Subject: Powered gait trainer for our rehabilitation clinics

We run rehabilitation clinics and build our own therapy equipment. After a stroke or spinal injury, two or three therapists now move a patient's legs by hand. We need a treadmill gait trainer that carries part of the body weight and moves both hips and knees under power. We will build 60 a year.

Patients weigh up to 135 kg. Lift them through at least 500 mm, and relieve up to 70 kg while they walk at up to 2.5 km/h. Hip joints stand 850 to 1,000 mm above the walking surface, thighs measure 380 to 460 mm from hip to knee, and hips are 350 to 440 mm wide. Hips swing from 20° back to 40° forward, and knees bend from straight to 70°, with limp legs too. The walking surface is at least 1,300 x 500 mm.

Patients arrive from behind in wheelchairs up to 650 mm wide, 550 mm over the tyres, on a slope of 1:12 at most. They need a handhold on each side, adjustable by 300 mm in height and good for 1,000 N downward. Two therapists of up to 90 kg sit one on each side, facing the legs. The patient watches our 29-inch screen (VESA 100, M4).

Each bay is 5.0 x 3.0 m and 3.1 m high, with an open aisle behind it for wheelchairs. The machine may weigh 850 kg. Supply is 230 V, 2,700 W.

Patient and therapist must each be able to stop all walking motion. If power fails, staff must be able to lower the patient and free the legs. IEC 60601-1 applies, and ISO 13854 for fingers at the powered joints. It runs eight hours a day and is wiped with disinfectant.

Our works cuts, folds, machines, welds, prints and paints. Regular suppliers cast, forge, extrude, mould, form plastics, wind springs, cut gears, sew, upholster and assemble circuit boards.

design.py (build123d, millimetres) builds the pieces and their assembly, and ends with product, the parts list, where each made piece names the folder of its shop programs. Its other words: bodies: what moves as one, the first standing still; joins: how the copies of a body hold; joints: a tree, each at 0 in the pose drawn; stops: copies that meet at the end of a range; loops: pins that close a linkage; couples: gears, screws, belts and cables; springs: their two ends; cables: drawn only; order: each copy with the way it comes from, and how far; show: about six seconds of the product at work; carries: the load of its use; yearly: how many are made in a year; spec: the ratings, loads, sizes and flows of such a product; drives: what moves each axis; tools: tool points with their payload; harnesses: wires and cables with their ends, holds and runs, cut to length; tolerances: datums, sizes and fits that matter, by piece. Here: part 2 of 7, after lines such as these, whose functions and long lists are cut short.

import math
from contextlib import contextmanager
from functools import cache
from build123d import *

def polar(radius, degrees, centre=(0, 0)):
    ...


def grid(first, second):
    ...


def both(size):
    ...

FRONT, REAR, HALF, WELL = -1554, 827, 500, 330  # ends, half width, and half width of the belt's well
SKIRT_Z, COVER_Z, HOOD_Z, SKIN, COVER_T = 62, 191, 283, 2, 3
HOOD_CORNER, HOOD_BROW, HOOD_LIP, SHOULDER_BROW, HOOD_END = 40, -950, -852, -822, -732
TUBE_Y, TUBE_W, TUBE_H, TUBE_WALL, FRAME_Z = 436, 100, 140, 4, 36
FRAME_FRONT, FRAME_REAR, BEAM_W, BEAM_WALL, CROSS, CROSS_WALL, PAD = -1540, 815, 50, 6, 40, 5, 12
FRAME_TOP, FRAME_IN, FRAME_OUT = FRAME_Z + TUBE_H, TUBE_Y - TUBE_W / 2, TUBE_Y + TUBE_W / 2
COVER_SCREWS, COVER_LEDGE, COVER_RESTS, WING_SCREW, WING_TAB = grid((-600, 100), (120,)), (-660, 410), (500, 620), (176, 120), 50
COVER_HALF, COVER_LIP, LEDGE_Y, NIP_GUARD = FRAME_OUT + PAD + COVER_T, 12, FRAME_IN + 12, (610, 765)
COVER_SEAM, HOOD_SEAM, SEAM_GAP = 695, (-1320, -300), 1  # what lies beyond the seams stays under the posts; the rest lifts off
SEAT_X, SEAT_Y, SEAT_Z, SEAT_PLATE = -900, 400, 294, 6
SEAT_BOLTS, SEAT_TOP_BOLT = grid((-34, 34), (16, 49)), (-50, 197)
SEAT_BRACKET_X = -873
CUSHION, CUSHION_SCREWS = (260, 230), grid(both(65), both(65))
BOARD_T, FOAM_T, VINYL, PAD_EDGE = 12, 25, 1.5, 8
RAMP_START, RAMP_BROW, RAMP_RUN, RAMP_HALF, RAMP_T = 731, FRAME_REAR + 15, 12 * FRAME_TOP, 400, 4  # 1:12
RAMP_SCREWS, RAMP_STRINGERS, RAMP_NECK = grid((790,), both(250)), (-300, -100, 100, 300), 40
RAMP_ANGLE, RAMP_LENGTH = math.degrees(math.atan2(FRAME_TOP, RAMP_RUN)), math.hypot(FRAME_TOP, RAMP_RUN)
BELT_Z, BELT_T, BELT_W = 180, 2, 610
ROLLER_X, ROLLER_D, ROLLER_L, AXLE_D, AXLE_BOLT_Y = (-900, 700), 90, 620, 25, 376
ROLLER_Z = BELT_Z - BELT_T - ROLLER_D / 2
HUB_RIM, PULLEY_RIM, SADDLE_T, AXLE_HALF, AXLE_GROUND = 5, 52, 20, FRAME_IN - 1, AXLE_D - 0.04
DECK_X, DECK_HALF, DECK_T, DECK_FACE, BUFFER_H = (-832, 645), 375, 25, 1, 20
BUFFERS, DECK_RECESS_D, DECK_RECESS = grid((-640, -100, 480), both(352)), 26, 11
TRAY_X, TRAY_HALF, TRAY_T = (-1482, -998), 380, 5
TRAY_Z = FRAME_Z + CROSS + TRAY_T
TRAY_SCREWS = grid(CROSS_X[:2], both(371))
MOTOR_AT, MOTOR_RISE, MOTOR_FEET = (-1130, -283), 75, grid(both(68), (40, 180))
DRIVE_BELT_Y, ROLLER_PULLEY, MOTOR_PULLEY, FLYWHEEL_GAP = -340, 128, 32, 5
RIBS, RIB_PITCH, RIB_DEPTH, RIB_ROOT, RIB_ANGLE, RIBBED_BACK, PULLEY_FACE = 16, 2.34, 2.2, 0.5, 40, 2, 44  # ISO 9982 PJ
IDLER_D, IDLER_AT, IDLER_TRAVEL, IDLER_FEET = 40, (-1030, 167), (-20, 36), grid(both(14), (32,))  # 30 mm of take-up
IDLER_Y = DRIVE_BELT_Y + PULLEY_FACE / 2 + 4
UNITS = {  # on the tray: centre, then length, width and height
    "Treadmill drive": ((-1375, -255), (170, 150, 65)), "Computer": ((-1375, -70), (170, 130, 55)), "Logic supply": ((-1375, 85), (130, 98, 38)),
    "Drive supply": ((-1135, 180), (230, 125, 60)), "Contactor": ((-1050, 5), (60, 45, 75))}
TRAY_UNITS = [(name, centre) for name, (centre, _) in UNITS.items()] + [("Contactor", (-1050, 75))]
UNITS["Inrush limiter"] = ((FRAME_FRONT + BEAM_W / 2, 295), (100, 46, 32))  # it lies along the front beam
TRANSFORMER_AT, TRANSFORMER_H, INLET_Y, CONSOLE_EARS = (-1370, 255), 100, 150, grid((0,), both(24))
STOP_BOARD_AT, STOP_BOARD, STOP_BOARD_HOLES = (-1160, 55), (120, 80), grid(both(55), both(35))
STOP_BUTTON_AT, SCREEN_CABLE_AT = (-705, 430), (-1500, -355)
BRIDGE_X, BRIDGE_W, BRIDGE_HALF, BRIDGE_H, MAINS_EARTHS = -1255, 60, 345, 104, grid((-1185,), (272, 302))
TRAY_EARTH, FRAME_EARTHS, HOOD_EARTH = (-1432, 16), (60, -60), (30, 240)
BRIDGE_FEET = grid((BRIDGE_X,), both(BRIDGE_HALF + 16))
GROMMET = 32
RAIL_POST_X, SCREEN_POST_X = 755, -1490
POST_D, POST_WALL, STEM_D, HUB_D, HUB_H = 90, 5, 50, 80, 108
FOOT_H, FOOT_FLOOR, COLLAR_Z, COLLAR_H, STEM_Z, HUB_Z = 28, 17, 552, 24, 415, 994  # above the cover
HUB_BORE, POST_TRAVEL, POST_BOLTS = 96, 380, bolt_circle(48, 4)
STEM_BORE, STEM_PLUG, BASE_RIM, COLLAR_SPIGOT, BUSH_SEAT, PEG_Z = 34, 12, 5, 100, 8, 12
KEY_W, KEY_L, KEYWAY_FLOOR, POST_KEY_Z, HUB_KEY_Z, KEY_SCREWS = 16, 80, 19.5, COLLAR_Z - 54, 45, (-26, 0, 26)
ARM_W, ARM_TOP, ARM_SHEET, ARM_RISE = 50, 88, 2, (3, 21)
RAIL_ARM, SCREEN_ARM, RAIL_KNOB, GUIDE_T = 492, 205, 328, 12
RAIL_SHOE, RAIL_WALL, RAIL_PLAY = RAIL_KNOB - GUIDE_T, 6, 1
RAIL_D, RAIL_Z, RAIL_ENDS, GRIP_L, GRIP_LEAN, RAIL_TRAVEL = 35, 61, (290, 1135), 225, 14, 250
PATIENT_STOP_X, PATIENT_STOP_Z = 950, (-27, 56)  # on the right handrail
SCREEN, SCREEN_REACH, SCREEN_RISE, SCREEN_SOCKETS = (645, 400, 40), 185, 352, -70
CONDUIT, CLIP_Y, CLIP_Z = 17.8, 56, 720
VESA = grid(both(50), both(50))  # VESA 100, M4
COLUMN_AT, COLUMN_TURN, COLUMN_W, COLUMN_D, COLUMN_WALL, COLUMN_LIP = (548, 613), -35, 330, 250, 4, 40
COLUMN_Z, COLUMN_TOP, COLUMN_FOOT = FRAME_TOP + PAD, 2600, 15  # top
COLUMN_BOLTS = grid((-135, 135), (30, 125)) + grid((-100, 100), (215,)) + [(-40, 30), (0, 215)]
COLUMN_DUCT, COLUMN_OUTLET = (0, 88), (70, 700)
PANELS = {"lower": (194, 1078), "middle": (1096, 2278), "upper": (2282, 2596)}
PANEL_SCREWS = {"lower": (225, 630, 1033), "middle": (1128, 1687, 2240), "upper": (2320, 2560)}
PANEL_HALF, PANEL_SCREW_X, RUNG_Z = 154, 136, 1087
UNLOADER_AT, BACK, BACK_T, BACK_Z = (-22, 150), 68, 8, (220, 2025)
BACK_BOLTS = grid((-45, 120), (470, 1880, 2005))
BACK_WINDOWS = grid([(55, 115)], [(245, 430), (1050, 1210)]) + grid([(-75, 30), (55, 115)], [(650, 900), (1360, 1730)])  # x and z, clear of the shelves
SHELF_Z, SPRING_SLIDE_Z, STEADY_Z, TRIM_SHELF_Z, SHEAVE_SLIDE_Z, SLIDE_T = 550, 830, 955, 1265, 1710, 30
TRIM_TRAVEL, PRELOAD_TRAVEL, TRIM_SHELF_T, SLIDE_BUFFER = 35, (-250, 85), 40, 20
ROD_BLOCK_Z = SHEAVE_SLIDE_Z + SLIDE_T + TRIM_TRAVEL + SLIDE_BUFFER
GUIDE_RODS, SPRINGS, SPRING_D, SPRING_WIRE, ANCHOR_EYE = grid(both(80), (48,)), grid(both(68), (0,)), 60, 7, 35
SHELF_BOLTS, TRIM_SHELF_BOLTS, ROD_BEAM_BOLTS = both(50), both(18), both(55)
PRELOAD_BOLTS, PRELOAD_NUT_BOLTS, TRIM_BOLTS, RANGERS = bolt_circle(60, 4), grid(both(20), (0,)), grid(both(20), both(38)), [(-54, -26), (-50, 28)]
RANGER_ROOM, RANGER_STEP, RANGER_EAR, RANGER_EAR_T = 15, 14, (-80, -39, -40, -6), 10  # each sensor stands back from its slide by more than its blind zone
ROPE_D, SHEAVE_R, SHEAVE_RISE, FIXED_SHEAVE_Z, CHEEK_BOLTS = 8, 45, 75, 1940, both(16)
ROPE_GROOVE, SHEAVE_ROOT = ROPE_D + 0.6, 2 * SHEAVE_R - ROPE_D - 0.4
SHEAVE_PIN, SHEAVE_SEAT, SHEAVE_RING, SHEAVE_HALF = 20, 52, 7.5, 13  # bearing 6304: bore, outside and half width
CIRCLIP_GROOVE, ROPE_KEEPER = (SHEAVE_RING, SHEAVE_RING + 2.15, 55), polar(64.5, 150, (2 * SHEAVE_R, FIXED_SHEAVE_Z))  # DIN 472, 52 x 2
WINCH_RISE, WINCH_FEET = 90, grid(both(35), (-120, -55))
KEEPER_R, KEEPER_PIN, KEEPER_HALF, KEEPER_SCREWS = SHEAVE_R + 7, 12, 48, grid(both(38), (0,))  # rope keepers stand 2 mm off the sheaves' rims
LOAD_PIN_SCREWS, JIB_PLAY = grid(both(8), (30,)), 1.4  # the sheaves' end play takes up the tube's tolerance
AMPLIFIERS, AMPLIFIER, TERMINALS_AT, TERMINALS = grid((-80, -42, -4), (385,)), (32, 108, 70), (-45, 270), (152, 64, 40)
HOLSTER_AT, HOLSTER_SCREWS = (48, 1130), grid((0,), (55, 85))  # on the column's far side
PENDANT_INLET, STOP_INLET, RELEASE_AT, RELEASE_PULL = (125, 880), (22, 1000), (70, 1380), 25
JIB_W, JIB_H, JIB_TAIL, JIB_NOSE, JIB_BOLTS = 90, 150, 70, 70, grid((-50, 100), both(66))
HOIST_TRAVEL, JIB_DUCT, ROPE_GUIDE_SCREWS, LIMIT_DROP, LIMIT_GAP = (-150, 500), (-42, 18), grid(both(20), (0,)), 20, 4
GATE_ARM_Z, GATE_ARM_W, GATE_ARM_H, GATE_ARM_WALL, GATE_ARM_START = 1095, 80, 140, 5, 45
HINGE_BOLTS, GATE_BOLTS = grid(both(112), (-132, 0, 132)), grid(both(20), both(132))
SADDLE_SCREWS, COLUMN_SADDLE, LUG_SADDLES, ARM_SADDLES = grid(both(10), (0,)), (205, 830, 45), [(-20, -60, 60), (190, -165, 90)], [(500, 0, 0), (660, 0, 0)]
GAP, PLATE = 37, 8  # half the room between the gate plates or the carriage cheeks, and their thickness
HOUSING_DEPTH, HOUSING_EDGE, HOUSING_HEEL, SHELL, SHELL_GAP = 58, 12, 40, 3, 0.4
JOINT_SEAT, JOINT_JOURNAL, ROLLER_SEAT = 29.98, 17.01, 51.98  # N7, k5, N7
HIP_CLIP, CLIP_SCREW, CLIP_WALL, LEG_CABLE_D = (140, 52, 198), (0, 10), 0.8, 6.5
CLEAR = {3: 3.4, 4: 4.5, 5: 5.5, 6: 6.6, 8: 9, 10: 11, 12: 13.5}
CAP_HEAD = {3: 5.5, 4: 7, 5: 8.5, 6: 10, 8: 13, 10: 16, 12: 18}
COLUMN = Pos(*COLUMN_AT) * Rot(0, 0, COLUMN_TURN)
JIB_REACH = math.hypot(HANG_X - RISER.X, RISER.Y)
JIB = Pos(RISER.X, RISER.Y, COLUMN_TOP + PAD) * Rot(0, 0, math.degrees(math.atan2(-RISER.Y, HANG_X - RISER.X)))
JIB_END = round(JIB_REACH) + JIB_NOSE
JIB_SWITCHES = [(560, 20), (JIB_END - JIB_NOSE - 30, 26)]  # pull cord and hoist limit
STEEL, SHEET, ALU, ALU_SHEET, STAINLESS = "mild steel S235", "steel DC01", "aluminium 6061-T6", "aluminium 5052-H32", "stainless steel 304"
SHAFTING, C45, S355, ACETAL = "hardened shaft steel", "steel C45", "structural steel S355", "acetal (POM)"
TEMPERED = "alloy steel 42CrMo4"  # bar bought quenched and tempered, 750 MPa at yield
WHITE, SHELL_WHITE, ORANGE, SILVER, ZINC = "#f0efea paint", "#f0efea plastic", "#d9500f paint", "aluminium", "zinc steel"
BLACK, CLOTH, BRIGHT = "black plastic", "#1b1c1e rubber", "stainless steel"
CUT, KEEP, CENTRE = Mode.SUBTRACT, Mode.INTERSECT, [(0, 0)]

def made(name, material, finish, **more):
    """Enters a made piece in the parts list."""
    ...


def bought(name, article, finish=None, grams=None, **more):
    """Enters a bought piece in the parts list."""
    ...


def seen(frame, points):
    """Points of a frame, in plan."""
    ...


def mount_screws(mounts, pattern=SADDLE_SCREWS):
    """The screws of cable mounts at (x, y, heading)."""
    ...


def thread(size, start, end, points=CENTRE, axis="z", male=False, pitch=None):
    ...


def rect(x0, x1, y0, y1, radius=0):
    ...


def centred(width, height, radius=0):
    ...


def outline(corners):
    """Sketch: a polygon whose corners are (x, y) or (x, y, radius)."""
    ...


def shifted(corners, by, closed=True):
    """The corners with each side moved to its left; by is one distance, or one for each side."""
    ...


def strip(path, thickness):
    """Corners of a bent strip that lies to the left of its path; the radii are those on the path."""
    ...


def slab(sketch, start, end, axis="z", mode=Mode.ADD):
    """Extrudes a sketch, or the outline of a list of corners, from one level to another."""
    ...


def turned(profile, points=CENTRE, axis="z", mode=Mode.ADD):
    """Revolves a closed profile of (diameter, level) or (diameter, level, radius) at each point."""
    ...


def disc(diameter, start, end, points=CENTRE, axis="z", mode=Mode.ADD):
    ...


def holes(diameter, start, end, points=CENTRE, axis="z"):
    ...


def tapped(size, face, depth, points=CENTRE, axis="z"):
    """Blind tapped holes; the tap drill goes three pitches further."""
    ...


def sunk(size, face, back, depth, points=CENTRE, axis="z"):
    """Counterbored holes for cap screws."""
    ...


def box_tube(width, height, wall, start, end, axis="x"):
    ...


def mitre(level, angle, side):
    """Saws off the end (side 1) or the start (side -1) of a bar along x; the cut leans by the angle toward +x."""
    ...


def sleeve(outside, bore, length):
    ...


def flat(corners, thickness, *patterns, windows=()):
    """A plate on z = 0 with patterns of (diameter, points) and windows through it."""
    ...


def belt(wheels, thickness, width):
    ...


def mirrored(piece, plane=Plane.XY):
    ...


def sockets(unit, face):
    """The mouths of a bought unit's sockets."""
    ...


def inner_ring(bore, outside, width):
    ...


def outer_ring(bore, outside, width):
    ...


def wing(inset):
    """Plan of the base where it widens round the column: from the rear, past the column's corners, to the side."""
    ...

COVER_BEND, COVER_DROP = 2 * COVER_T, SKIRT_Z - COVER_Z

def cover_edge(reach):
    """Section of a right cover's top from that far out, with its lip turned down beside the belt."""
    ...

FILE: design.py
def cover_channel(start, end):
    slab(strip([(COVER_HALF, COVER_DROP), (COVER_HALF, 0, COVER_BEND), (WELL, 0, COVER_BEND), (WELL, -COVER_LIP)], COVER_T), start, end, "x")


def cover_holes():
    holes(10, COVER_HALF - COVER_T, COVER_HALF, [(x, z - COVER_Z) for x, z in COVER_SCREWS], "y")
    holes(22.3, -COVER_T, 0, [STOP_BUTTON_AT])  # IEC 60947-5-1 panel hole


def post_holes():
    holes(CLEAR[10] + 1, -COVER_T, 0, seen(Pos(RAIL_POST_X, TUBE_Y), POST_BOLTS))


def column_room():
    slab(seen(COLUMN, [(-COLUMN_W, -5), (COLUMN_W / 2 + 1, -5), (COLUMN_W / 2 + 1, 2 * COLUMN_D), (-COLUMN_W, 2 * COLUMN_D)]), -COVER_T, 0, mode=CUT)


@made("Left cover", STEEL, WHITE)
def make_left_cover():
    with BuildPart() as part:
        cover_channel(HOOD_END + SEAM_GAP, COVER_SEAM - SEAM_GAP)
        cover_holes()
    return mirrored(part.part, Plane.XZ)


@made("Left end cover", STEEL, WHITE)
def make_left_end_cover():
    corner = COVER_BEND + 2
    with BuildPart() as part:
        cover_channel(COVER_SEAM, REAR - corner)
        slab(strip([(REAR, COVER_DROP), (REAR, 0, COVER_BEND), (REAR - corner, 0)], COVER_T), WELL + corner, COVER_HALF - corner, "y")
        post_holes()
        holes(18, REAR - COVER_T, REAR, [(AXLE_BOLT_Y, ROLLER_Z - COVER_Z)], "x")  # key hole for the tracking bolt
    return mirrored(part.part, Plane.XZ)


@made("Right cover", STEEL, WHITE)
def make_right_cover():
    near, root = [c[:2] for c in wing(SKIN + SEAM_GAP)[3:]]
    start, end, inner, outer = wing(0)[4][0] - WING_TAB - SEAM_GAP, COVER_SEAM - SEAM_GAP, WELL + 20, COVER_HALF - COVER_BEND - 1
    with BuildPart() as part:
        slab([(start, inner), (end, inner), (end, near[1]), near, (root[0] - root[1] + outer, outer), (start, outer)], -COVER_T, 0)
        column_room()
        slab(cover_edge(inner), start, end, "x")
        cover_channel(HOOD_END + SEAM_GAP, start)
        cover_holes()
    return part.part


@made("Right end cover", STEEL, WHITE)
def make_right_end_cover():
    (end, heel), (far_x, far_y), inner = wing(SKIN)[1][:2], wing(SKIN)[2][:2], WELL + 20
    with BuildPart() as part:
        slab([(COVER_SEAM, inner), (end, inner), (end, heel, SKIN), (COVER_SEAM, heel + (far_y - heel) * (end - COVER_SEAM) / (end - far_x))], -COVER_T, 0)
        column_room()
        slab(cover_edge(inner), COVER_SEAM, end, "x")
        post_holes()
    return part.part


@made("Wing skirt", SHEET, WHITE)
def make_wing_skirt():
    *around, (x, y, _) = wing(0)
    with BuildPart() as part:
        slab(strip([*around, (x, y, SKIN), (x - WING_TAB, y)], SKIN), COVER_DROP, 0)
        holes(18, REAR - SKIN, REAR, [(AXLE_BOLT_Y, ROLLER_Z - COVER_Z)], "x")
        holes(10, HALF - SKIN, HALF, [(WING_SCREW[0], WING_SCREW[1] - COVER_Z)], "y")
    return part.part


@made("Nip guard", STEEL, WHITE)
def make_nip_guard():  # closes the slot beside the belt over the rear roller
    start, end = NIP_GUARD
    return flat([(start - 30, 0), (end, 0), (end, WELL - BELT_W / 2, 4), (start, WELL - BELT_W / 2, 20)], COVER_T)


RAMP_SLOPE = Pos(RAMP_BROW, 0, 0) * Rot(0, RAMP_ANGLE, 0)


@made("Ramp", ALU_SHEET, "dark grey paint")
def make_ramp():
    with BuildPart() as kerbs:
        slab(strip([(-RAMP_HALF, 40), (-RAMP_HALF, 0, 2.5 * RAMP_T), (RAMP_HALF, 0, 2.5 * RAMP_T), (RAMP_HALF, 40)], RAMP_T), RAMP_NECK, RAMP_LENGTH, "x")
    with BuildPart() as part:
        slab(strip([(RAMP_START, 0), (RAMP_BROW, 0, 1.5 * RAMP_T), polar(RAMP_NECK, -RAMP_ANGLE, (RAMP_BROW, 0))], RAMP_T), *both(WELL - 20), "y")
        add(RAMP_SLOPE * kerbs.part)
        for at in RAMP_SCREWS:  # slots: the lip is set 6 mm off the belt, and guards the roller's nip
            slab(Pos(*at) * outline(centred(24, 7, 3.5)), 0, RAMP_T, mode=CUT)
    return part.part


@made("Ramp stringer", ALU_SHEET, "dark grey paint")
def make_ramp_stringer():
    ends = [(x, FRAME_TOP * (1 - x / RAMP_RUN)) for x in (RAMP_RUN - 144, 60)]
    return flat([(x, 0) for x, _ in ends[::-1]] + ends, RAMP_T)


@made("Ramp tread", "rubber", "#303234 rubber")
def make_ramp_tread():  # non-slip matting
    return flat(rect(RAMP_NECK + 5, round(RAMP_LENGTH) - 10, *both(RAMP_HALF - 15), 10), 2)


@cache
def seat_bracket():
    x0, x1 = SEAT_X - SEAT_BRACKET_X - 115, SEAT_X - SEAT_BRACKET_X + 90
    with BuildPart() as part:
        slab(strip([(200, SEAT_Z), (-SEAT_PLATE, SEAT_Z, 2.5 * SEAT_PLATE), (-SEAT_PLATE, 6)], SEAT_PLATE), -160, 110, "x")
        slab([(-102, 6, 8), (106, 6, 8), (106, 92, 40), (x1, SEAT_Z - 22), (x1, SEAT_Z), (x0, SEAT_Z), (x0, SEAT_Z - 22), (-102, 92, 40)], -SEAT_PLATE, 200, "y", KEEP)
        holes(CLEAR[8] + 0.5, -SEAT_PLATE, 0, SEAT_BOLTS + [SEAT_TOP_BOLT], "y")
        holes(6, SEAT_Z - SEAT_PLATE, SEAT_Z, seen(Pos(SEAT_X - SEAT_BRACKET_X, HALF + 1 - SEAT_Y), CUSHION_SCREWS))
    return part.part


@made("Left seat bracket", STEEL, ORANGE)
def make_left_seat_bracket():
    return seat_bracket()


@made("Right seat bracket", STEEL, ORANGE)
def make_right_seat_bracket():
    return mirrored(seat_bracket(), Plane.XZ)


def pad_board(size, screws):
    return flat(shifted(centred(*size, 16), VINYL), BOARD_T, (3, screws))


def pad_foam(size, height=FOAM_T):
    with BuildPart() as part:
        slab(shifted(centred(*size, 16), VINYL), 0, height)
        fillet(part.edges().group_by(Axis.Z)[-1], PAD_EDGE)
    return part.part


def pad_room(size):
    return pad_foam(size, BOARD_T + FOAM_T)


def pad_cover(size):
    with BuildPart() as part:
        slab(centred(*size, 16), 0, BOARD_T + FOAM_T + VINYL)
        fillet(part.edges().group_by(Axis.Z)[-1], PAD_EDGE + VINYL)
        add(pad_room(size), mode=CUT)
    return part.part


@made("Cushion board", "plywood", "plywood")
def make_cushion_board():
    return pad_board(CUSHION, CUSHION_SCREWS)


@made("Cushion foam", "foam", "grey foam")
def make_cushion_foam():
    return pad_foam(CUSHION)


@made("Cushion cover", "leather", "#26292a rubber")
def make_cushion_cover():
    return pad_cover(CUSHION)


# ---------------------------------------------------------------- treadmill; under the covers
@made("Deck", "MDF", "black paint")
def make_deck():
    with BuildPart() as part:
        slab(rect(*DECK_X, *both(DECK_HALF), 10), 0, DECK_T)
        holes(10, 0, DECK_T, BUFFERS)
        holes(DECK_RECESS_D, DECK_T - DECK_RECESS, DECK_T, BUFFERS)
    return part.part


@made("Deck face", "bakelite", "black plastic")
def make_deck_face():  # phenolic laminate, waxed: the belt slides on it
    return flat(rect(*DECK_X, *both(DECK_HALF), 10), DECK_FACE, (DECK_RECESS_D, BUFFERS))


@bought("Deck buffer", "rubber-metal buffer 40 x 20, M8 stud and M8 insert", "black rubber", 60, threads=thread(8, 0, -10, male=True) + thread(8, BUFFER_H, BUFFER_H - 11))
def make_deck_buffer():
    with BuildPart() as part:
        disc(40, 0, BUFFER_H)
        disc(8, -10, 0)
        holes(8, BUFFER_H - 11, BUFFER_H)
    return part.part


@bought("Running belt", "endless treadmill belt, PVC on polyester, 3490 x 610 x 2", "#303234 rubber", 4800, material="rubber")
def make_running_belt():
    return belt([(x, 0, ROLLER_D / 2) for x in ROLLER_X], BELT_T, BELT_W)


@made("Roller tube", STEEL, ZINC)
def make_roller_tube():
    return sleeve(ROLLER_D, ROLLER_D - 8, ROLLER_L)


def roller_hub(rim, outside):
    """A spigot for the tube, and the seat of a 6205 bearing at the outer end."""
    spigot = ROLLER_D - 8.2
    with BuildPart() as part:
        turned([(44, -20), (spigot - 2, -20), (spigot, -19), (spigot, 0), *outside, (53, rim), (ROLLER_SEAT, rim - 0.5), (ROLLER_SEAT, rim - 15), (44, rim - 15)])
    return part.part


@made("Roller hub", STEEL, ZINC)
def make_roller_hub():
    return roller_hub(HUB_RIM, [(ROLLER_D, 0), (ROLLER_D, HUB_RIM)])


ROLLER_RIBS, MOTOR_RIBS = -DRIVE_BELT_Y - ROLLER_L / 2, MOTOR_AT[1] - FLYWHEEL_GAP - DRIVE_BELT_Y  # the belt's middle along each pulley


def rib_levels(middle):
    return [middle + RIB_PITCH * (k - (RIBS - 1) / 2) for k in range(RIBS)]


def ribbed_rim(diameter, middle):
    """Profile of a pulley's face with its vee grooves."""
    mouth, root = RIB_ROOT / 2 + RIB_DEPTH * math.tan(math.radians(RIB_ANGLE / 2)), diameter - 2 * RIB_DEPTH
    grooves = [p for z in rib_levels(middle) for p in ((diameter, z - mouth), (root, z - RIB_ROOT / 2), (root, z + RIB_ROOT / 2), (diameter, z + mouth))]
    return [(diameter, middle - PULLEY_FACE / 2), *grooves, (diameter, middle + PULLEY_FACE / 2)]


@made("Roller pulley", STEEL, ZINC)
def make_roller_pulley():
    return roller_hub(PULLEY_RIM, [(ROLLER_D, 0), (ROLLER_D, PULLEY_RIM - PULLEY_FACE), *ribbed_rim(ROLLER_PULLEY, ROLLER_RIBS)])


def axle(hole):
    with BuildPart() as part:
        disc(AXLE_GROUND, *both(AXLE_HALF))
        holes(hole, *both(AXLE_D / 2), grid((0,), both(AXLE_BOLT_Y)), "x")
    return part.part


@made("Front axle", C45, ZINC)
def make_front_axle():
    return axle(CLEAR[10])


@made("Rear axle", C45, ZINC)
def make_rear_axle():
    return axle(10)


@made("Long axle sleeve", STEEL, ZINC)
def make_long_axle_sleeve():  # faced to suit the welded frame
    return sleeve(32, AXLE_D + 0.2, FRAME_IN - SADDLE_T - ROLLER_L / 2 - HUB_RIM)


@made("Short axle sleeve", STEEL, ZINC)
def make_short_axle_sleeve():
    return sleeve(32, AXLE_D + 0.2, FRAME_IN - SADDLE_T - ROLLER_L / 2 - PULLEY_RIM)


@made("Front bearing spacer", STEEL, ZINC)
def make_front_bearing_spacer():
    return sleeve(30, 26, ROLLER_L + HUB_RIM + PULLEY_RIM - 30)


@made("Rear bearing spacer", STEEL, ZINC)
def make_rear_bearing_spacer():
    return sleeve(30, 26, ROLLER_L + 2 * HUB_RIM - 30)


@bought("Roller bearing inner", "BEARING 6205")
def make_roller_bearing_inner():
    return inner_ring(25, 52, 15)


@bought("Roller bearing outer", "BEARING 6205")
def make_roller_bearing_outer():
    return outer_ring(25, 52, 15)


def unit_ears(name, centre):
    return [(centre[0] + end, centre[1]) for end in both(UNITS[name][1][0] / 2 + 8)]


@made("Tray", STEEL, ZINC)
def make_tray():
    ears = [p for unit in TRAY_UNITS for p in unit_ears(*unit)]
    return flat(rect(*TRAY_X, *both(TRAY_HALF), 6), TRAY_T, (6.5, TRAY_SCREWS), (CLEAR[8], seen(Pos(*MOTOR_AT), MOTOR_FEET) + [TRANSFORMER_AT]),
                (5, ears + seen(Pos(IDLER_AT[0], IDLER_Y), IDLER_FEET) + BRIDGE_FEET + MAINS_EARTHS + [TRAY_EARTH]), (3, seen(Pos(*STOP_BOARD_AT), STOP_BOARD_HOLES)))


@made("Cable bridge", "galvanised steel DX51D", ZINC)
def make_cable_bridge():
    half = [(BRIDGE_HALF + 28, SKIN, 0), (BRIDGE_HALF, SKIN, SKIN), (BRIDGE_HALF, BRIDGE_H, 2 * SKIN)]
    with BuildPart() as part:
        slab(strip(half + [(-y, z, r) for y, z, r in half[::-1]], SKIN), *both(BRIDGE_W / 2), "x")
        holes(7, 0, SKIN, [(0, y) for _, y in BRIDGE_FEET])
    return part.part


@bought("Tie mount", "self-adhesive cable tie mount 16 x 16", "grey plastic", 0.5, material="PA6")
def make_tie_mount():
    with BuildPart() as part:
        slab(centred(16, 16, 2), 0, 1.2)
        slab(centred(9, 5), 1.2, 4.5)
        slab(centred(5.2, 5), 1.2, 3, mode=CUT)
    return part.part


@bought("Tie saddle", "screw-on cable tie mount 30 x 12 for two M4", "grey plastic", 1, material="PA6")
def make_tie_saddle():
    with BuildPart() as part:
        slab(centred(30, 12, 5), 0, 2)
        slab(centred(9, 8), 2, 4.5)
        slab(centred(5.2, 12), 1.2, 3, mode=CUT)
        holes(CLEAR[4], 0, 2, SADDLE_SCREWS)
    return part.part


@bought("Cable clip", "nylon P-clip for 6.5 mm cable, M4", "grey plastic", 1, material="PA6")
def make_cable_clip():
    centre = [(0, LEG_CABLE_D / 2 + CLIP_WALL)]
    with BuildPart() as part:
        disc(LEG_CABLE_D + 2 * CLIP_WALL, *both(5), centre, "x")
        slab(rect(*both(5), 0, CLIP_SCREW[1] + 5), 0, 2)
        holes(LEG_CABLE_D, *both(5), centre, "x")
        holes(CLEAR[4], 0, 2, [CLIP_SCREW])
    return part.part


@bought("Conduit clip", "self-adhesive clip for 18 mm conduit, flexible foot", "grey plastic", 2, material="PA6")
def make_conduit_clip():
    with BuildPart() as part:
        slab(rect(*both(10), POST_D / 2 - 2, POST_D / 2 + 5), *both(6))
        disc(CONDUIT + 3, *both(6), [(0, CLIP_Y)])
        holes(CONDUIT, *both(6), [(0, CLIP_Y)])
        holes(POST_D, *both(6))
        slab(rect(*both(5), CLIP_Y, CLIP_Y + CONDUIT), *both(6), mode=CUT)
    return part.part


def grommet(wall):
    with BuildPart() as part:
        turned([(20, -wall - 2), (GROMMET, -wall - 2), (36, -wall), (GROMMET, -wall), (GROMMET, 0), (40, 0), (38, 2), (20, 2)])
    return part.part


@bought("Grommet", "rubber grommet 20 x 32 for a 4 mm wall", "black rubber", 6, material="rubber")
def make_grommet():
    return grommet(TUBE_WALL)


@bought("Shell grommet", "rubber grommet 20 x 32 for a 3 mm wall", "black rubber", 5, material="rubber")
def make_shell_grommet():
    return grommet(SHELL)


@bought("Hood grommet", "rubber grommet 20 x 32 for a 2 mm wall", "black rubber", 5, material="rubber")
def make_hood_grommet():
    return grommet(SKIN)


@bought("Cable gland", "cable gland M12 x 1.5 for 3 to 6 mm cable", "grey plastic", 4, material="PA6", threads=thread(12, 0, -8, male=True, pitch=1.5))
def make_cable_gland():
    with BuildPart() as part:
        turned([(4.5, -8), (12, -8), (12, 0), (16, 0), (16, 15), (11, 20), (4.5, 20)])
    return part.part


TREAD_MOTOR = "brushless treadmill servo motor 230 V 750 W, 7 N m, 1000 rpm, fan cooled, with encoder"


@bought("Treadmill motor", TREAD_MOTOR, "black paint", 9800)
def make_treadmill_motor():
    with BuildPart() as part:
        turned([(17.2, 0), (100, 0), (110, 6), (110, 200), (116, 200), (116, 236), (100, 244), (0, 244), (0, 60), (17.2, 60)], [(0, MOTOR_RISE)], "y")
        slab(rect(*both(80), 25, 195, 6), 0, 6)
        slab(rect(*both(35), 25, 195), 6, 35)
        holes(CLEAR[8] + 0.5, 0, 6, MOTOR_FEET)
        slab(rect(*both(25), 140, 195, 4), MOTOR_RISE + 45, MOTOR_RISE + 65)
    return part.part


@bought("Treadmill motor shaft", TREAD_MOTOR, "steel", 210)
def make_treadmill_motor_shaft():
    with BuildPart() as part:
        disc(17, -59.8, 80)
        slab(rect(7.5, 9, *both(9)), 20, 80, mode=CUT)
    return part.part


@made("Flywheel", C45, "blackened steel")
def make_flywheel():
    with BuildPart() as part:
        turned([(18, 0), (138, 0), (140, 1), (140, 17), (138, 18), (39, 18), (39, MOTOR_RIBS - PULLEY_FACE / 2), *ribbed_rim(MOTOR_PULLEY, MOTOR_RIBS),
                (17, MOTOR_RIBS + PULLEY_FACE / 2), (17, 0.5)])
        holes(6, 0, 20, [(0, 24)], "x")
    return part.part


@bought("Drive belt", "ribbed belt 16 PJ 737", "black rubber", 110, material="rubber")
def make_drive_belt():
    wheels = [(MOTOR_AT[0], TRAY_Z + MOTOR_RISE, MOTOR_PULLEY / 2), (ROLLER_X[0], ROLLER_Z, ROLLER_PULLEY / 2), (*IDLER_AT, -IDLER_D / 2 - RIBBED_BACK)]
    return belt(wheels, RIBBED_BACK, RIBS * RIB_PITCH)


@made("Tensioner bracket", STEEL, ZINC)
def make_tensioner_bracket():
    low, high = (IDLER_AT[1] - TRAY_Z + end for end in IDLER_TRAVEL)
    with BuildPart() as part:
        slab(strip([(0, high + 14), (0, 0, 10), (48, 0)], 5), *both(25), "x")
        slab(rect(*both(5.5), low - 5.5, high + 5.5, 5.5), 0, 5, "y", CUT)
        holes(6, 0, 5, IDLER_FEET)
    return part.part


@bought("Tensioner stud", "belt tension roller 40 x 44 on an M10 stud", "steel", 90, threads=thread(10, 0, -16, male=True))
def make_tensioner_stud():
    with BuildPart() as part:
        turned([(0, -16), (10, -16), (10, 0), (20, 0), (20, 3.9), (15, 3.9), (15, PULLEY_FACE + 4.1), (20, PULLEY_FACE + 4.1), (20, PULLEY_FACE + 6), (0, PULLEY_FACE + 6)])
    return part.part


@bought("Tensioner wheel", "belt tension roller 40 x 44 on an M10 stud", BLACK, 120)
def make_tensioner_wheel():
    return sleeve(IDLER_D, 15.1, PULLEY_FACE)


def tray_unit(name):
    """A boxed unit with two mounting ears and ribbed sides."""
    length, width, height = UNITS[name][1]
    with BuildPart() as part:
        slab(centred(length, width, 3), 0, height)
        slab(centred(length + 30, width / 2, 3), 0, 3)
        holes(6, 0, 3, grid(both(length / 2 + 8), (0,)))
        with Locations(*[(0, y, z) for y in both(width / 2) for z in range(12, height - 6, 8)]):
            Box(length - 24, 3, 3, mode=CUT)
        sockets(name, height)
    return part.part


@bought("Treadmill drive", "servo drive 230 V 750 W with CAN, 24 V logic supply, brake resistor and two-channel safe stop input (SS1)", "dark grey paint", 1400)
def make_treadmill_drive():
    return tray_unit("Treadmill drive")


@bought("Computer", "fanless real-time computer 24 V 30 W with three CAN ports, Ethernet, HDMI and analogue inputs", SILVER, 1500)
def make_computer():
    return tray_unit("Computer")


@bought("Logic supply", "medical power supply 230 V to 24 V 150 W", ZINC, 600)
def make_logic_supply():
    return tray_unit("Logic supply")


@bought("Drive supply", "medical power supply 230 V to 48 V 30 A, with shunt regulator", ZINC, 2400)
def make_drive_supply():
    return tray_unit("Drive supply")


@bought("Contactor", "safety contactor 2 x 25 A 230 V with mirror contact, coil 24 V", "grey plastic", 350)
def make_contactor():
    return tray_unit("Contactor")


@bought("Inrush limiter", "inrush current limiter 230 V 16 A for transformers, 10 ohm with thermal fuse and bypass relay", "grey plastic", 200)
def make_inrush_limiter():
    return tray_unit("Inrush limiter")


@bought("Transformer", "potted toroidal isolating transformer 230 V 3000 VA with thermal cut-out", BLACK, 20000)
def make_transformer():
    with BuildPart() as part:
        turned([(9, 0), (220, 0), (220, TRANSFORMER_H, 15), (40, TRANSFORMER_H), (40, 14), (9, 14)])
    return part.part


@bought("Mains inlet", "IEC 60320 C20 inlet with two-pole switch, 13 A breaker and medical filter", BLACK, 320)
def make_mains_inlet():
    with BuildPart() as part:
        slab(rect(-36, 40, *both(40), 3), 0, 50)
        slab(centred(30, 112, 3), 0, 3)
        holes(6, 0, 3, grid((0,), both(48)))
        slab(rect(-32, 0, 13, 37, 3), -36, -18, "x", CUT)
        slab(rect(10, 30, 11, 39, 1), -36, -34, "x", CUT)
    return part.part


@bought("Console socket", "medical network isolator, RJ45 to RJ45, flange mount", "grey plastic", 50)
def make_console_socket():
    with BuildPart() as part:
        slab(rect(-36, 14, *both(15), 2), 0, 30)
        slab(centred(20, 62, 3), 0, 3)
        holes(6, 0, 3, CONSOLE_EARS)
        for mouth in ((-36, -22), (4, 14)):
            slab(rect(*both(6), 12, 20.5), *mouth, "x", CUT)
    return part.part


@bought("Stop button", "emergency stop button 22 mm", BRIGHT, 60, threads=thread(22, 0, -16, male=True, pitch=1))
def make_stop_button():
    with BuildPart() as part:
        turned([(0, -16), (22, -16), (22, 0), (40, 0), (40, 4), (30, 6), (30, 30, 5), (0, 30)])
    return part.part


@bought("Stop contacts", "contact block with M22 x 1 ring nut, two NC contacts 24 V 2 A, with lead", BLACK, 35, threads=thread(22, 0, -14, pitch=1))
def make_stop_contacts():
    with BuildPart() as part:
        turned([(0, -48), (34, -48), (34, 0), (22, 0), (22, -14), (0, -14)])
    return part.part


# ---------------------------------------------------------------- telescopic posts, handrails and screen
POST_BORE = POST_D - 2 * POST_WALL


def key_shape(low, high=None, play=0):
    """A key's outline at one height, or the way in which it runs from one height to another."""
    half = (KEY_W + play) / 2
    return rect(*both(half), low - KEY_L / 2 - play / 2, (high or low) + KEY_L / 2 + play / 2, half)


STEM_KEYWAYS = [key_shape(POST_KEY_Z, POST_KEY_Z + POST_TRAVEL, 0.1), key_shape(HUB_Z + HUB_KEY_Z - 2, HUB_Z + HUB_BORE + (KEY_W - KEY_L) / 2, 0.2)]
COLLAR_WINDOW, HUB_WINDOW = key_shape(POST_KEY_Z - COLLAR_Z, play=0.06), key_shape(HUB_KEY_Z, play=0.06)


@made("Post foot", ALU, SILVER)
def make_post_foot():
    with BuildPart() as part:
        turned([(POST_D + 0.6, 0), (108, 0), (108, 4), (98, FOOT_H), (POST_D + 0.6, FOOT_H)])
    return part.part


@made("Post base", STEEL, WHITE)
def make_post_base():
    with BuildPart() as part:
        turned([(0, 0), (POST_D, 0), (POST_D, BASE_RIM), (POST_BORE - 0.3, BASE_RIM), (POST_BORE - 0.3, FOOT_FLOOR - 1), (POST_BORE - 2.3, FOOT_FLOOR), (0, FOOT_FLOOR)])
        holes(CLEAR[10], 0, FOOT_FLOOR, POST_BOLTS)
        holes(8, 0, FOOT_FLOOR)
    return part.part


@made("Post tube", STEEL, WHITE)
def make_post_tube():  # honed cylinder tube, bore H8
    with BuildPart() as part:
        disc(POST_D, BASE_RIM, COLLAR_Z)
        holes(POST_BORE, BASE_RIM, COLLAR_Z)
        holes(8.4, 0, POST_D / 2, [(0, POST_KEY_Z + z) for z in KEY_SCREWS], "x")
    return part.part


@made("Post collar", ALU, SILVER)
def make_post_collar():
    with BuildPart() as part:
        turned([(STEM_D + 1, -COLLAR_SPIGOT), (POST_BORE - 2.3, -COLLAR_SPIGOT), (POST_BORE - 0.3, 1 - COLLAR_SPIGOT), (POST_BORE - 0.3, 0), (94, 0), (94, COLLAR_H - 3),
                (88, COLLAR_H), (56, COLLAR_H), (56, -BUSH_SEAT), (STEM_D + 1, -BUSH_SEAT)])
        slab(COLLAR_WINDOW, 0, POST_D / 2, "x", CUT)
        holes(6, 0, 47, [(0, PEG_Z)], "x")
    return part.part


@made("Post key", "phosphor bronze", "bronze")
def make_post_key():
    with BuildPart() as part:
        slab(key_shape(0), KEYWAY_FLOOR + 0.3, round(math.sqrt(POST_BORE ** 2 - KEY_W ** 2) / 2, 1))
        holes(8, 0, POST_D / 2, grid((0,), KEY_SCREWS))
    return part.part


@made("Post bush", ACETAL, "white plastic")
def make_post_bush():
    with BuildPart() as part:
        turned([(STEM_D + 0.3, 1 - BUSH_SEAT), (55, 1 - BUSH_SEAT), (56.08, 2 - BUSH_SEAT), (56.08, COLLAR_H), (62, COLLAR_H), (62, COLLAR_H + 2), (STEM_D + 0.3, COLLAR_H + 2)])
        holes(6.2, 0, 30, [(0, PEG_Z)], "x")
    return part.part


@made("Post piston", ACETAL, "white plastic")
def make_post_piston():
    with BuildPart() as part:
        turned([(40, -4), (POST_BORE - 2.5, -4), (POST_BORE - 0.5, -3), (POST_BORE - 0.5, 25), (STEM_D + 1, 25), (STEM_D - 0.08, 24), (STEM_D - 0.08, 0), (40, 0)])
        holes(6, 0, POST_BORE / 2, [(0, PEG_Z)], "x")
    return part.part


@made("Post stem", S355, "chrome")
def make_post_stem():  # ground piston-rod tube, h9
    with BuildPart() as part:
        disc(STEM_D, STEM_Z, HUB_Z + HUB_BORE)
        holes(STEM_BORE, STEM_Z, HUB_Z + HUB_BORE)
        for keyway in STEM_KEYWAYS:
            slab(keyway, KEYWAY_FLOOR, STEM_D, "x", CUT)
        holes(6.2, 0, STEM_D / 2, [(0, STEM_Z + PEG_Z)], "x")
    return part.part


@made("Stem plug", S355, "chrome")
def make_stem_plug():
    return sleeve(STEM_BORE - 0.2, 10.5, STEM_PLUG)

@made("Post hub", STEEL, WHITE)
def make_post_hub():
    with BuildPart() as part:
        turned([(STEM_D + 2, 0), (HUB_D - 2, 0), (HUB_D, 1), (HUB_D, HUB_H, 4), (40, HUB_H), (40, HUB_BORE), (STEM_D + 0.2, HUB_BORE), (STEM_D + 0.2, 1)])
        slab(HUB_WINDOW, 0, HUB_D / 2, "x", CUT)
        holes(10, -HUB_D / 2, 0, [(0, 20)], "x")
    return part.part


@made("Hub key", STEEL, WHITE)
def make_hub_key():
    with BuildPart() as part:
        slab(key_shape(0), KEYWAY_FLOOR + 0.3, HUB_D / 2 - 3)
    return part.part


POST_SPRING = "locking gas spring 28/10, 380 mm stroke, 200 N, with release button"


@bought("Post gas spring", POST_SPRING, "black paint", 650, threads=thread(8, 0, -14, male=True))
def make_post_gas_spring():
    with BuildPart() as part:
        turned([(0, -14), (8, -14), (8, 0), (28, 0), (28, 600), (10.1, 600), (10.1, 150), (0, 150)])
    return part.part


@bought("Post gas spring rod", POST_SPRING, "chrome", 300, threads=thread(10, 0, STEM_PLUG + 10, male=True))
def make_post_gas_spring_rod():
    with BuildPart() as part:
        turned([(0, -520), (10, -520), (10, -6), (18, -6), (18, 0), (10, 0), (10, STEM_PLUG + 10), (0, STEM_PLUG + 10)])
    return part.part


@bought("Release button", "release button for a locking gas spring, M10", "grey plastic", 30, threads=thread(10, 0, 12))
def make_release_button():
    with BuildPart() as part:
        turned([(10, 0), (38, 0), (38, 12), (34, 14), (0, 14), (0, 12), (10, 12)])
    return part.part


ARM_ROOT = math.sqrt((HUB_D / 2) ** 2 - (ARM_W / 2 - 3 * ARM_SHEET) ** 2)


def arm_half(length):
    """One side of an arm, folded to a channel whose floor rises toward the end."""
    slope, bend = math.degrees(math.atan2(ARM_RISE[1] - ARM_RISE[0], length - ARM_ROOT)), 3 * ARM_SHEET
    with BuildPart() as floor:
        slab(strip([(0, 0), (ARM_W / 2, 0, bend), (ARM_W / 2, 50)], ARM_SHEET), -10, length, "x")
    with BuildPart() as part:
        slab(strip([(ARM_W / 2, 40), (ARM_W / 2, ARM_TOP, bend), (0, ARM_TOP)], ARM_SHEET), 0, length, "x")
        add(Pos(ARM_ROOT, 0, ARM_RISE[0]) * Rot(0, -slope, 0) * floor.part)
        slab(rect(ARM_ROOT, length, *both(ARM_W)), 0, HUB_H, mode=KEEP)
        holes(HUB_D, 0, ARM_TOP)
        slab(rect(RAIL_SHOE - 6, RAIL_KNOB + 6, *both(6), 6), 0, RAIL_Z, mode=CUT)
    return part.part


def arm_end():
    return rect(*both(ARM_W / 2 - ARM_SHEET), ARM_RISE[1] + ARM_SHEET + 0.1, ARM_TOP - ARM_SHEET, 2 * ARM_SHEET)


@made("Left rail arm half", SHEET, WHITE)
def make_left_rail_arm_half():
    return arm_half(RAIL_ARM)


@made("Right rail arm half", SHEET, WHITE)
def make_right_rail_arm_half():
    return mirrored(arm_half(RAIL_ARM), Plane.XZ)


@made("Rail guide", STEEL, WHITE)
def make_rail_guide():
    with BuildPart() as part:
        slab(arm_end(), *both(GUIDE_T / 2))
        holes(RAIL_D + RAIL_PLAY, *both(GUIDE_T / 2), [(0, RAIL_Z)])  # both guides are drilled in line after welding, and masked
        holes(8, ARM_RISE[1], RAIL_Z, CENTRE, "y")
    return part.part


@made("Rail shoe", ALU, SILVER)
def make_rail_shoe():  # captive in the arm: it keeps the rail from turning and from pulling out
    with BuildPart() as part:
        slab(shifted(arm_end(), 0.4), *both(GUIDE_T / 2))
        holes(RAIL_D + RAIL_PLAY, *both(GUIDE_T / 2), [(0, RAIL_Z)])
        holes(8, ARM_RISE[1], RAIL_Z, CENTRE, "y")
    return part.part


@made("Handrail", S355, "black paint")
def make_handrail():
    with BuildPart() as part:
        disc(RAIL_D, RAIL_ENDS[0], RAIL_ENDS[1] + RAIL_D, axis="x")
        holes(RAIL_D - 2 * RAIL_WALL, RAIL_ENDS[0], RAIL_ENDS[1] + RAIL_D, axis="x")
        holes(8.2, -RAIL_D / 2, 0, [(RAIL_SHOE, 0)])
        mitre(RAIL_ENDS[1], -45 - GRIP_LEAN / 2, 1)
    return part.part


@made("Hand grip", STAINLESS, "chrome")
def make_hand_grip():
    with BuildPart() as part:
        disc(RAIL_D, -RAIL_D, GRIP_L, axis="x")
        holes(RAIL_D - 8, -RAIL_D, GRIP_L, axis="x")
        mitre(0, 45 + GRIP_LEAN / 2, -1)
    return part.part


def tube_plug(outside, bore):
    with BuildPart() as part:
        turned([(0, -14), (bore - 2, -14), (bore + 0.08, -12), (bore + 0.08, 0), (outside, 0), (outside, 6, 4), (0, 6)])
    return part.part


@bought("Grip plug", "ribbed tube plug 35 x 4", BLACK, 8, material="LDPE")
def make_grip_plug():
    return tube_plug(RAIL_D, RAIL_D - 8)


@bought("Wing knob", "wing knob 70 mm with M8 x 35 stud", BLACK, 40, threads=thread(8, 0, 35, male=True))
def make_wing_knob():
    with BuildPart() as part:
        turned([(0, 0), (6, 0), (8, 1), (8, 35), (20, 35), (24, 52), (0, 52)])
        slab([(-36, 46, 2), (0, 38), (36, 46, 2), (36, 54, 3), (-36, 54, 3)], *both(5), "y")
    return part.part


@bought("Patient stop", "emergency stop box for a 35 mm rail, 40 mm mushroom head, two NC contacts 24 V 2 A, M8 socket", "red plastic", 175,
        threads=thread(6, PATIENT_STOP_Z[0], -RAIL_D / 2))
def make_patient_stop():
    foot, lid = PATIENT_STOP_Z
    with BuildPart() as part:
        slab(centred(52, 48, 6), foot, lid)
        turned([(0, lid), (28, lid), (28, lid + 8), (22, lid + 8), (22, lid + 16), (40, lid + 16), (40, lid + 28, 8), (0, lid + 28)])
        holes(RAIL_D + 0.4, *both(26), axis="x")
        holes(6, foot, 0)
    return part.part


@made("Left screen arm half", SHEET, WHITE)
def make_left_screen_arm_half():
    return arm_half(SCREEN_ARM)


@made("Right screen arm half", SHEET, WHITE)
def make_right_screen_arm_half():
    return mirrored(arm_half(SCREEN_ARM), Plane.XZ)


@made("Screen arm end", SHEET, WHITE)
def make_screen_arm_end():
    return flat(arm_end(), ARM_SHEET)


@made("Screen mast", STEEL, WHITE)
def make_screen_mast():
    with BuildPart() as part:
        box_tube(35, 35, 2, ARM_TOP, SCREEN_RISE + 40, "z")
    return part.part


@made("Screen plate", STEEL, WHITE)
def make_screen_plate():
    return flat(centred(124, 124, 8), 4, (5, VESA))


MONITOR = "monitor 29 inch 24 V 40 W, HDMI, VESA 100"


@bought("Screen", MONITOR, "#1c2028 plastic", 4200, threads=thread(4, 0, 9, VESA))
def make_screen():
    width, height, depth = SCREEN
    with BuildPart() as part:
        slab(centred(width, height, 4), depth - 16, depth)
        slab(rect(*both(width / 2 - 80), SCREEN_SOCKETS, height / 2 - 60, 20), 0, depth - 16)
        slab(centred(width - 22, height - 24), depth - 2, depth, mode=CUT)
        holes(4, 0, 9, VESA)
    return part.part


@bought("Screen panel", MONITOR, "white plastic", 600)
def make_screen_panel():
    return flat(centred(SCREEN[0] - 22, SCREEN[1] - 24), 1.5)


# ---------------------------------------------------------------- column and jib
def column_plan(inset=0):
    half = COLUMN_W / 2
    return shifted([(-half, 0, 9), (half, 0, 9), (half, COLUMN_D, 24), (-half, COLUMN_D, 24)], inset)


def column_half():
    half = COLUMN_W / 2
    with BuildPart() as part:
        slab(strip([(half - COLUMN_LIP, 0), *column_plan()[1:3], (0, COLUMN_D)], COLUMN_WALL), COLUMN_Z, COLUMN_TOP)
        holes(4, 0, COLUMN_WALL, grid((PANEL_SCREW_X,), sum(PANEL_SCREWS.values(), (RUNG_Z,))), "y")
        holes(CLEAR[10] + 2, COLUMN_D - COLUMN_WALL, COLUMN_D, [(x, GATE_ARM_Z + z) for x, z in HINGE_BOLTS], "y")
    return part.part


@made("Column hinge side", STEEL, WHITE)
def make_column_hinge_side():
    with BuildPart() as part:
        add(column_half())
        holes(GROMMET, COLUMN_W / 2 - COLUMN_WALL, COLUMN_W / 2, [COLUMN_OUTLET], "x")
        holes(4, COLUMN_W / 2 - COLUMN_WALL, COLUMN_W / 2, mount_screws([COLUMN_SADDLE]), "x")
    return part.part


@made("Column far side", STEEL, WHITE)
def make_column_far_side():
    wall = (-COLUMN_W / 2, COLUMN_WALL - COLUMN_W / 2)
    with BuildPart() as part:
        add(column_half().mirror(Plane.YZ))
        holes(4, *wall, seen(Pos(*HOLSTER_AT), HOLSTER_SCREWS), "x")
        holes(12.5, *wall, [RELEASE_AT], "x")
        holes(GROMMET, *wall, [PENDANT_INLET], "x")
        holes(12, *wall, [STOP_INLET], "x")
    return part.part


@made("Column foot", STEEL, WHITE)
def make_column_foot():
    return flat(column_plan(COLUMN_WALL), COLUMN_FOOT, (14, COLUMN_BOLTS), (44, [COLUMN_DUCT]), (8, seen(Pos(*UNLOADER_AT) * Pos(2 * SHEAVE_R, 0), WINCH_FEET)))


@made("Column cap", STEEL, WHITE)
def make_column_cap():
    jib = COLUMN.inverse() * JIB
    return flat(column_plan(), PAD, (12, seen(jib, JIB_BOLTS)), (24, seen(jib, [(0, 0), JIB_DUCT])))


@made("Column rung", STEEL, WHITE)
def make_column_rung():
    return flat(rect(*both(PANEL_HALF), PANELS["lower"][1] + 0.5, PANELS["middle"][0] - 0.5, 2), COLUMN_WALL, (CLEAR[4] + 1, grid(both(PANEL_SCREW_X), (RUNG_Z,))))


@made("Mounting bar", STEEL, WHITE)
def make_mounting_bar():
    return flat(rect(-80, 150, *both(20)), 20, (8, [(x, 0) for x, _ in BACK_BOLTS[::3]]))


def panel(which):
    return flat(rect(*both(PANEL_HALF), *PANELS[which], 3), 1.5, (CLEAR[4] + 1, grid(both(PANEL_SCREW_X), PANEL_SCREWS[which])))


@made("Lower panel", STAINLESS, BRIGHT)
def make_lower_panel():
    return panel("lower")


@made("Middle panel", STAINLESS, BRIGHT)
def make_middle_panel():
    return panel("middle")


@made("Upper panel", STAINLESS, BRIGHT)
def make_upper_panel():
    return panel("upper")


JIB_SHEAVES = (SHEAVE_R, JIB_REACH - SHEAVE_R)
JIB_KEEPERS = [[polar(KEEPER_R + KEEPER_PIN / 2, angle, (x, 0)) for angle in angles] for x, angles in zip(JIB_SHEAVES, ((100, 170), (80, 10)))]


@made("Jib", STEEL, WHITE)
def make_jib():
    with BuildPart() as part:
        box_tube(JIB_W, JIB_H, TUBE_WALL, -JIB_TAIL, JIB_END)
        holes(SHEAVE_PIN, *both(JIB_W / 2), grid(JIB_SHEAVES, (0,)), "y")
        holes(CLEAR[5], *both(JIB_W / 2), sum(JIB_KEEPERS, []), "y")
        holes(5, 0, JIB_W / 2, [(JIB_SHEAVES[1] + x, -y) for x, y in LOAD_PIN_SCREWS], "y")
        holes(24, -JIB_H / 2, 0, [(0, 0), JIB_DUCT, (JIB_REACH, 0)])
        holes(12, -JIB_H / 2, 0, JIB_SWITCHES)
        holes(4, -JIB_H / 2, 0, seen(Pos(JIB_REACH, 0), ROPE_GUIDE_SCREWS))
        holes(24, 0, JIB_W / 2, [(JIB_SHEAVES[1] - 110, 0)], "y")
    return part.part


@made("Keeper pin", ALU, SILVER)
def make_keeper_pin():  # where the rope meets and leaves a jib sheave; faced to suit the jib's tube
    half = JIB_W / 2 - TUBE_WALL
    with BuildPart() as part:
        disc(KEEPER_PIN, *both(half))
        for end in both(1):
            tapped(5, end * half, -end * 14)
    return part.part


@made("Jib foot", STEEL, WHITE)
def make_jib_foot():
    return flat(rect(-JIB_TAIL - 6, 124, *both(82), 8), PAD, (14, JIB_BOLTS), (24, [(0, 0), JIB_DUCT]))


@made("Rope guide", ACETAL, "white plastic")
def make_rope_guide():
    bore, nose = ROPE_D + 0.5, -LIMIT_DROP - 2
    with BuildPart() as part:
        turned([(bore, TUBE_WALL - 3), (bore + 6, TUBE_WALL), (23, TUBE_WALL), (23.8, TUBE_WALL - 0.8), (23.8, 0), (52, 0), (52, -6), (30, -6), (30, nose + 2), (26, nose),
                (bore + 6, nose), (bore, nose + 3)])
        holes(CLEAR[4], -6, 0, ROPE_GUIDE_SCREWS)
    return part.part


@bought("Jib plug", "ribbed tube plug 150 x 90 x 4", SHELL_WHITE, 70, material="LDPE")
def make_jib_plug():
    with BuildPart() as part:
        slab(centred(JIB_H, JIB_W, 2 * TUBE_WALL), 0, 5)
        slab(centred(JIB_H - 2 * TUBE_WALL, JIB_W - 2 * TUBE_WALL, TUBE_WALL), -12, 0)
        slab(centred(JIB_H - 14, JIB_W - 14, 2), -12, 0, mode=CUT)
    return part.part


# ---------------------------------------------------------------- weight support, inside the column
def back_screws():
    trim = [(x, z + TRIM_SHELF_T / 2) for z in (STEADY_Z, TRIM_SHELF_Z) for x in TRIM_SHELF_BOLTS]
    return grid(SHELF_BOLTS, (SHELF_Z + SLIDE_T / 2,)) + trim + grid(ROD_BEAM_BOLTS, (ROD_BLOCK_Z + SLIDE_T / 2,))


AMPLIFIER_SCREWS, TERMINAL_SCREWS = [(x, z + end) for x, z in AMPLIFIERS for end in both(62)], seen(Pos(*TERMINALS_AT), grid((0,), both(38)))


@made("Back plate", S355, WHITE)
def make_back_plate():
    return flat(rect(-100, 140, *BACK_Z, 8), BACK_T, (10, BACK_BOLTS), (CLEAR[8], back_screws() + [ROPE_KEEPER]), (CLEAR[12], [(2 * SHEAVE_R, FIXED_SHEAVE_Z)]),
                (5, AMPLIFIER_SCREWS + TERMINAL_SCREWS), (32, [(0, SHEAVE_SLIDE_Z + SLIDE_T + SHEAVE_RISE)]),  # the last lets a key reach the sheave pin's screw
                windows=[rect(*across, *span, 20) for across, span in BACK_WINDOWS])


@made("Preload shelf", ALU, SILVER)
def make_preload_shelf():
    with BuildPart() as part:
        slab([(-100, -40, 8), (100, -40, 8), (100, BACK), (-100, BACK)], 0, SLIDE_T)
        holes(20, 0, SLIDE_T)
        sunk(6, SLIDE_T, 0, 10, PRELOAD_BOLTS)
        holes(16, 10, SLIDE_T, GUIDE_RODS)
        holes(CLEAR[8], 0, 10, GUIDE_RODS)
        slab(rect(*RANGER_EAR, 4), -RANGER_EAR_T, 0)
        slab(Pos(*RANGERS[0]) * outline(rect(*both(RANGER_ROOM), -2 * RANGER_ROOM, RANGER_ROOM, 8)), 0, SLIDE_T, mode=CUT)
        holes(12, -RANGER_EAR_T, 0, [RANGERS[0]])
        tapped(8, BACK, -16, grid(SHELF_BOLTS, (SLIDE_T / 2,)), "y")
    return part.part


@made("Trim shelf", ALU, SILVER)
def make_trim_shelf():  # the lower copy steadies the preload screw and stops its nut; the upper one carries the trim actuator
    with BuildPart() as part:
        slab([(-32, -48, 6), (32, -48, 6), (32, BACK), (-32, BACK)], 0, TRIM_SHELF_T)
        holes(16, 0, TRIM_SHELF_T)
        tapped(6, TRIM_SHELF_T, -14, TRIM_BOLTS)
        tapped(8, BACK, -16, grid(TRIM_SHELF_BOLTS, (TRIM_SHELF_T / 2,)), "y")
    return part.part


@made("Rod beam", ALU, SILVER)
def make_rod_beam():
    with BuildPart() as part:
        slab([(-100, 15, 6), (-34, 15, 6), (-34, 55, 8), (34, 55, 8), (34, 15, 6), (100, 15, 6), (100, BACK), (-100, BACK)], 0, SLIDE_T)
        holes(16, 0, SLIDE_T, GUIDE_RODS)
        holes(12, 0, SLIDE_T, [RANGERS[1]])
        slab(Pos(*RANGERS[1]) * outline(rect(-RANGER_ROOM, 2 * RANGER_ROOM, -2 * RANGER_ROOM, RANGER_ROOM, 8)), 0, RANGER_STEP, mode=CUT)
        tapped(8, BACK, -16, grid(ROD_BEAM_BOLTS, (SLIDE_T / 2,)), "y")
    return part.part


@made("Unloader rod", SHAFTING, "chrome")
def make_unloader_rod():
    with BuildPart() as part:
        disc(16, 0, ROD_BLOCK_Z + SLIDE_T - SHELF_Z - 10)
        tapped(8, 0, 16)
    return part.part


def slide_plate():
    slab(rect(*both(100), -48, BACK - 3, 8), 0, SLIDE_T)
    holes(20, 0, SLIDE_T, GUIDE_RODS)
    holes(10, 0, SLIDE_T, SPRINGS)


@made("Spring slide", ALU, SILVER)
def make_spring_slide():
    with BuildPart() as part:
        slide_plate()
        holes(28.5, 0, SLIDE_T)
        tapped(5, SLIDE_T, -12, PRELOAD_NUT_BOLTS)
    return part.part


@made("Sheave slide", ALU, SILVER)
def make_sheave_slide():
    with BuildPart() as part:
        slide_plate()
        holes(CLEAR[10], 0, SLIDE_T)
        sunk(5, 0, SLIDE_T, 16, grid(CHEEK_BOLTS, both(GAP + PLATE / 2)) + KEEPER_SCREWS)
    return part.part


@bought("Slide bush", "sintered bronze bush 16 x 20 x 30", "bronze", 25)
def make_slide_bush():
    return sleeve(20, 16.08, SLIDE_T)


@made("Slide buffer", "rubber", "black rubber")
def make_slide_buffer():
    return sleeve(36, 16, SLIDE_BUFFER)


@bought("Steady bush", "sintered bronze bush 12 x 16 x 20", "bronze", 12)
def make_steady_bush():
    return sleeve(16, 12.08, 20)


@made("Sheave cheek", ALU, SILVER)
def make_sheave_cheek():
    with BuildPart() as part:
        slab([(-25, 0), (25, 0), (25, SHEAVE_RISE + 24, 22), (-25, SHEAVE_RISE + 24, 22)], *both(PLATE / 2))
        holes(SHEAVE_PIN, *both(PLATE / 2), [(0, SHEAVE_RISE)])
        tapped(5, 0, 13, grid(CHEEK_BOLTS, (0,)), "y")
    return part.part


@made("Keeper shoe", ALU, SILVER)
def make_keeper_shoe():  # cradles the moving sheave, so that a slack rope stays in its groove
    with BuildPart() as part:
        slab(rect(*both(KEEPER_HALF), 0, SHEAVE_RISE - 28), *both(SHEAVE_HALF - 0.5))
        holes(2 * KEEPER_R, *both(SHEAVE_HALF), [(0, SHEAVE_RISE)])
        holes(CAP_HEAD[10] + 1, 0, SHEAVE_RISE, CENTRE, "y")
        tapped(5, 0, 13, KEEPER_SCREWS, "y")
    return part.part


@made("Sheave", ACETAL, "white plastic")
def make_sheave():
    rim, flank, half, seat = 2 * SHEAVE_R + 10, ROPE_GROOVE / 2, SHEAVE_HALF, SHEAVE_SEAT - 0.08
    with BuildPart() as part:
        turned([(45, -half), (rim, -half), (rim, -flank), (SHEAVE_ROOT, -flank, ROPE_D / 2), (SHEAVE_ROOT, flank, ROPE_D / 2), (rim, flank), (rim, half),
                (SHEAVE_SEAT + 1, half), (seat, half - 0.5), (seat, -SHEAVE_RING), (45, -SHEAVE_RING)])
        holes(CIRCLIP_GROOVE[2], *CIRCLIP_GROOVE[:2])
    return part.part


@bought("Circlip", "internal circlip DIN 472 52 x 2", "blackened steel", 8, material="spring steel", flexible=True)
def make_circlip():
    with BuildPart() as part:
        add(sleeve(CIRCLIP_GROOVE[2], 47, 2))
        slab(rect(0, 30, *both(7)), 0, 2, mode=CUT)
    return part.part


@bought("Sheave bearing inner", "BEARING 6304")
def make_sheave_bearing_inner():
    return inner_ring(SHEAVE_PIN, SHEAVE_SEAT, 2 * SHEAVE_RING)


@bought("Sheave bearing outer", "BEARING 6304")
def make_sheave_bearing_outer():
    return outer_ring(SHEAVE_PIN, SHEAVE_SEAT, 2 * SHEAVE_RING)


def headed_pin(size):
    """Across two plates; a screw in its end keeps it in."""
    grip, shank, head = GAP + PLATE, size - 0.02, size + 10
    with BuildPart() as part:
        turned([(0, -grip), (size - 1, -grip), (shank, 0.5 - grip), (shank, grip), (head, grip), (head, grip + 4), (head - 2, grip + 5), (0, grip + 5)])
        tapped(8, -grip, 14)
    return part.part


@made("Sheave pin", TEMPERED, ZINC)
def make_sheave_pin():
    return headed_pin(SHEAVE_PIN)


@bought("Pin washer", "ISO7093 M8")
def make_pin_washer():
    return sleeve(24, 8.4, 2)


@made("Sheave spacer", ALU, SILVER)
def make_sheave_spacer():
    return sleeve(25, SHEAVE_PIN + 1, GAP - SHEAVE_RING)


@made("Jib spacer", ALU, SILVER)
def make_jib_spacer():
    return sleeve(25, SHEAVE_PIN + 1, (JIB_W - JIB_PLAY) / 2 - TUBE_WALL - SHEAVE_RING)


@made("Sheave stud", C45, ZINC)
def make_sheave_stud():
    shoulder, end = BACK - SHEAVE_RING, BACK + SHEAVE_RING - 0.2
    with BuildPart() as part:
        turned([(0, 0), (58, 0), (58, 10), (38, 25), (38, shoulder - 8), (27, shoulder - 8), (27, shoulder), (SHEAVE_PIN, shoulder), (SHEAVE_PIN, end - 0.5),
                (SHEAVE_PIN - 1, end), (0, end)])
        tapped(12, 0, 25)
        tapped(8, end, -14)
    return part.part
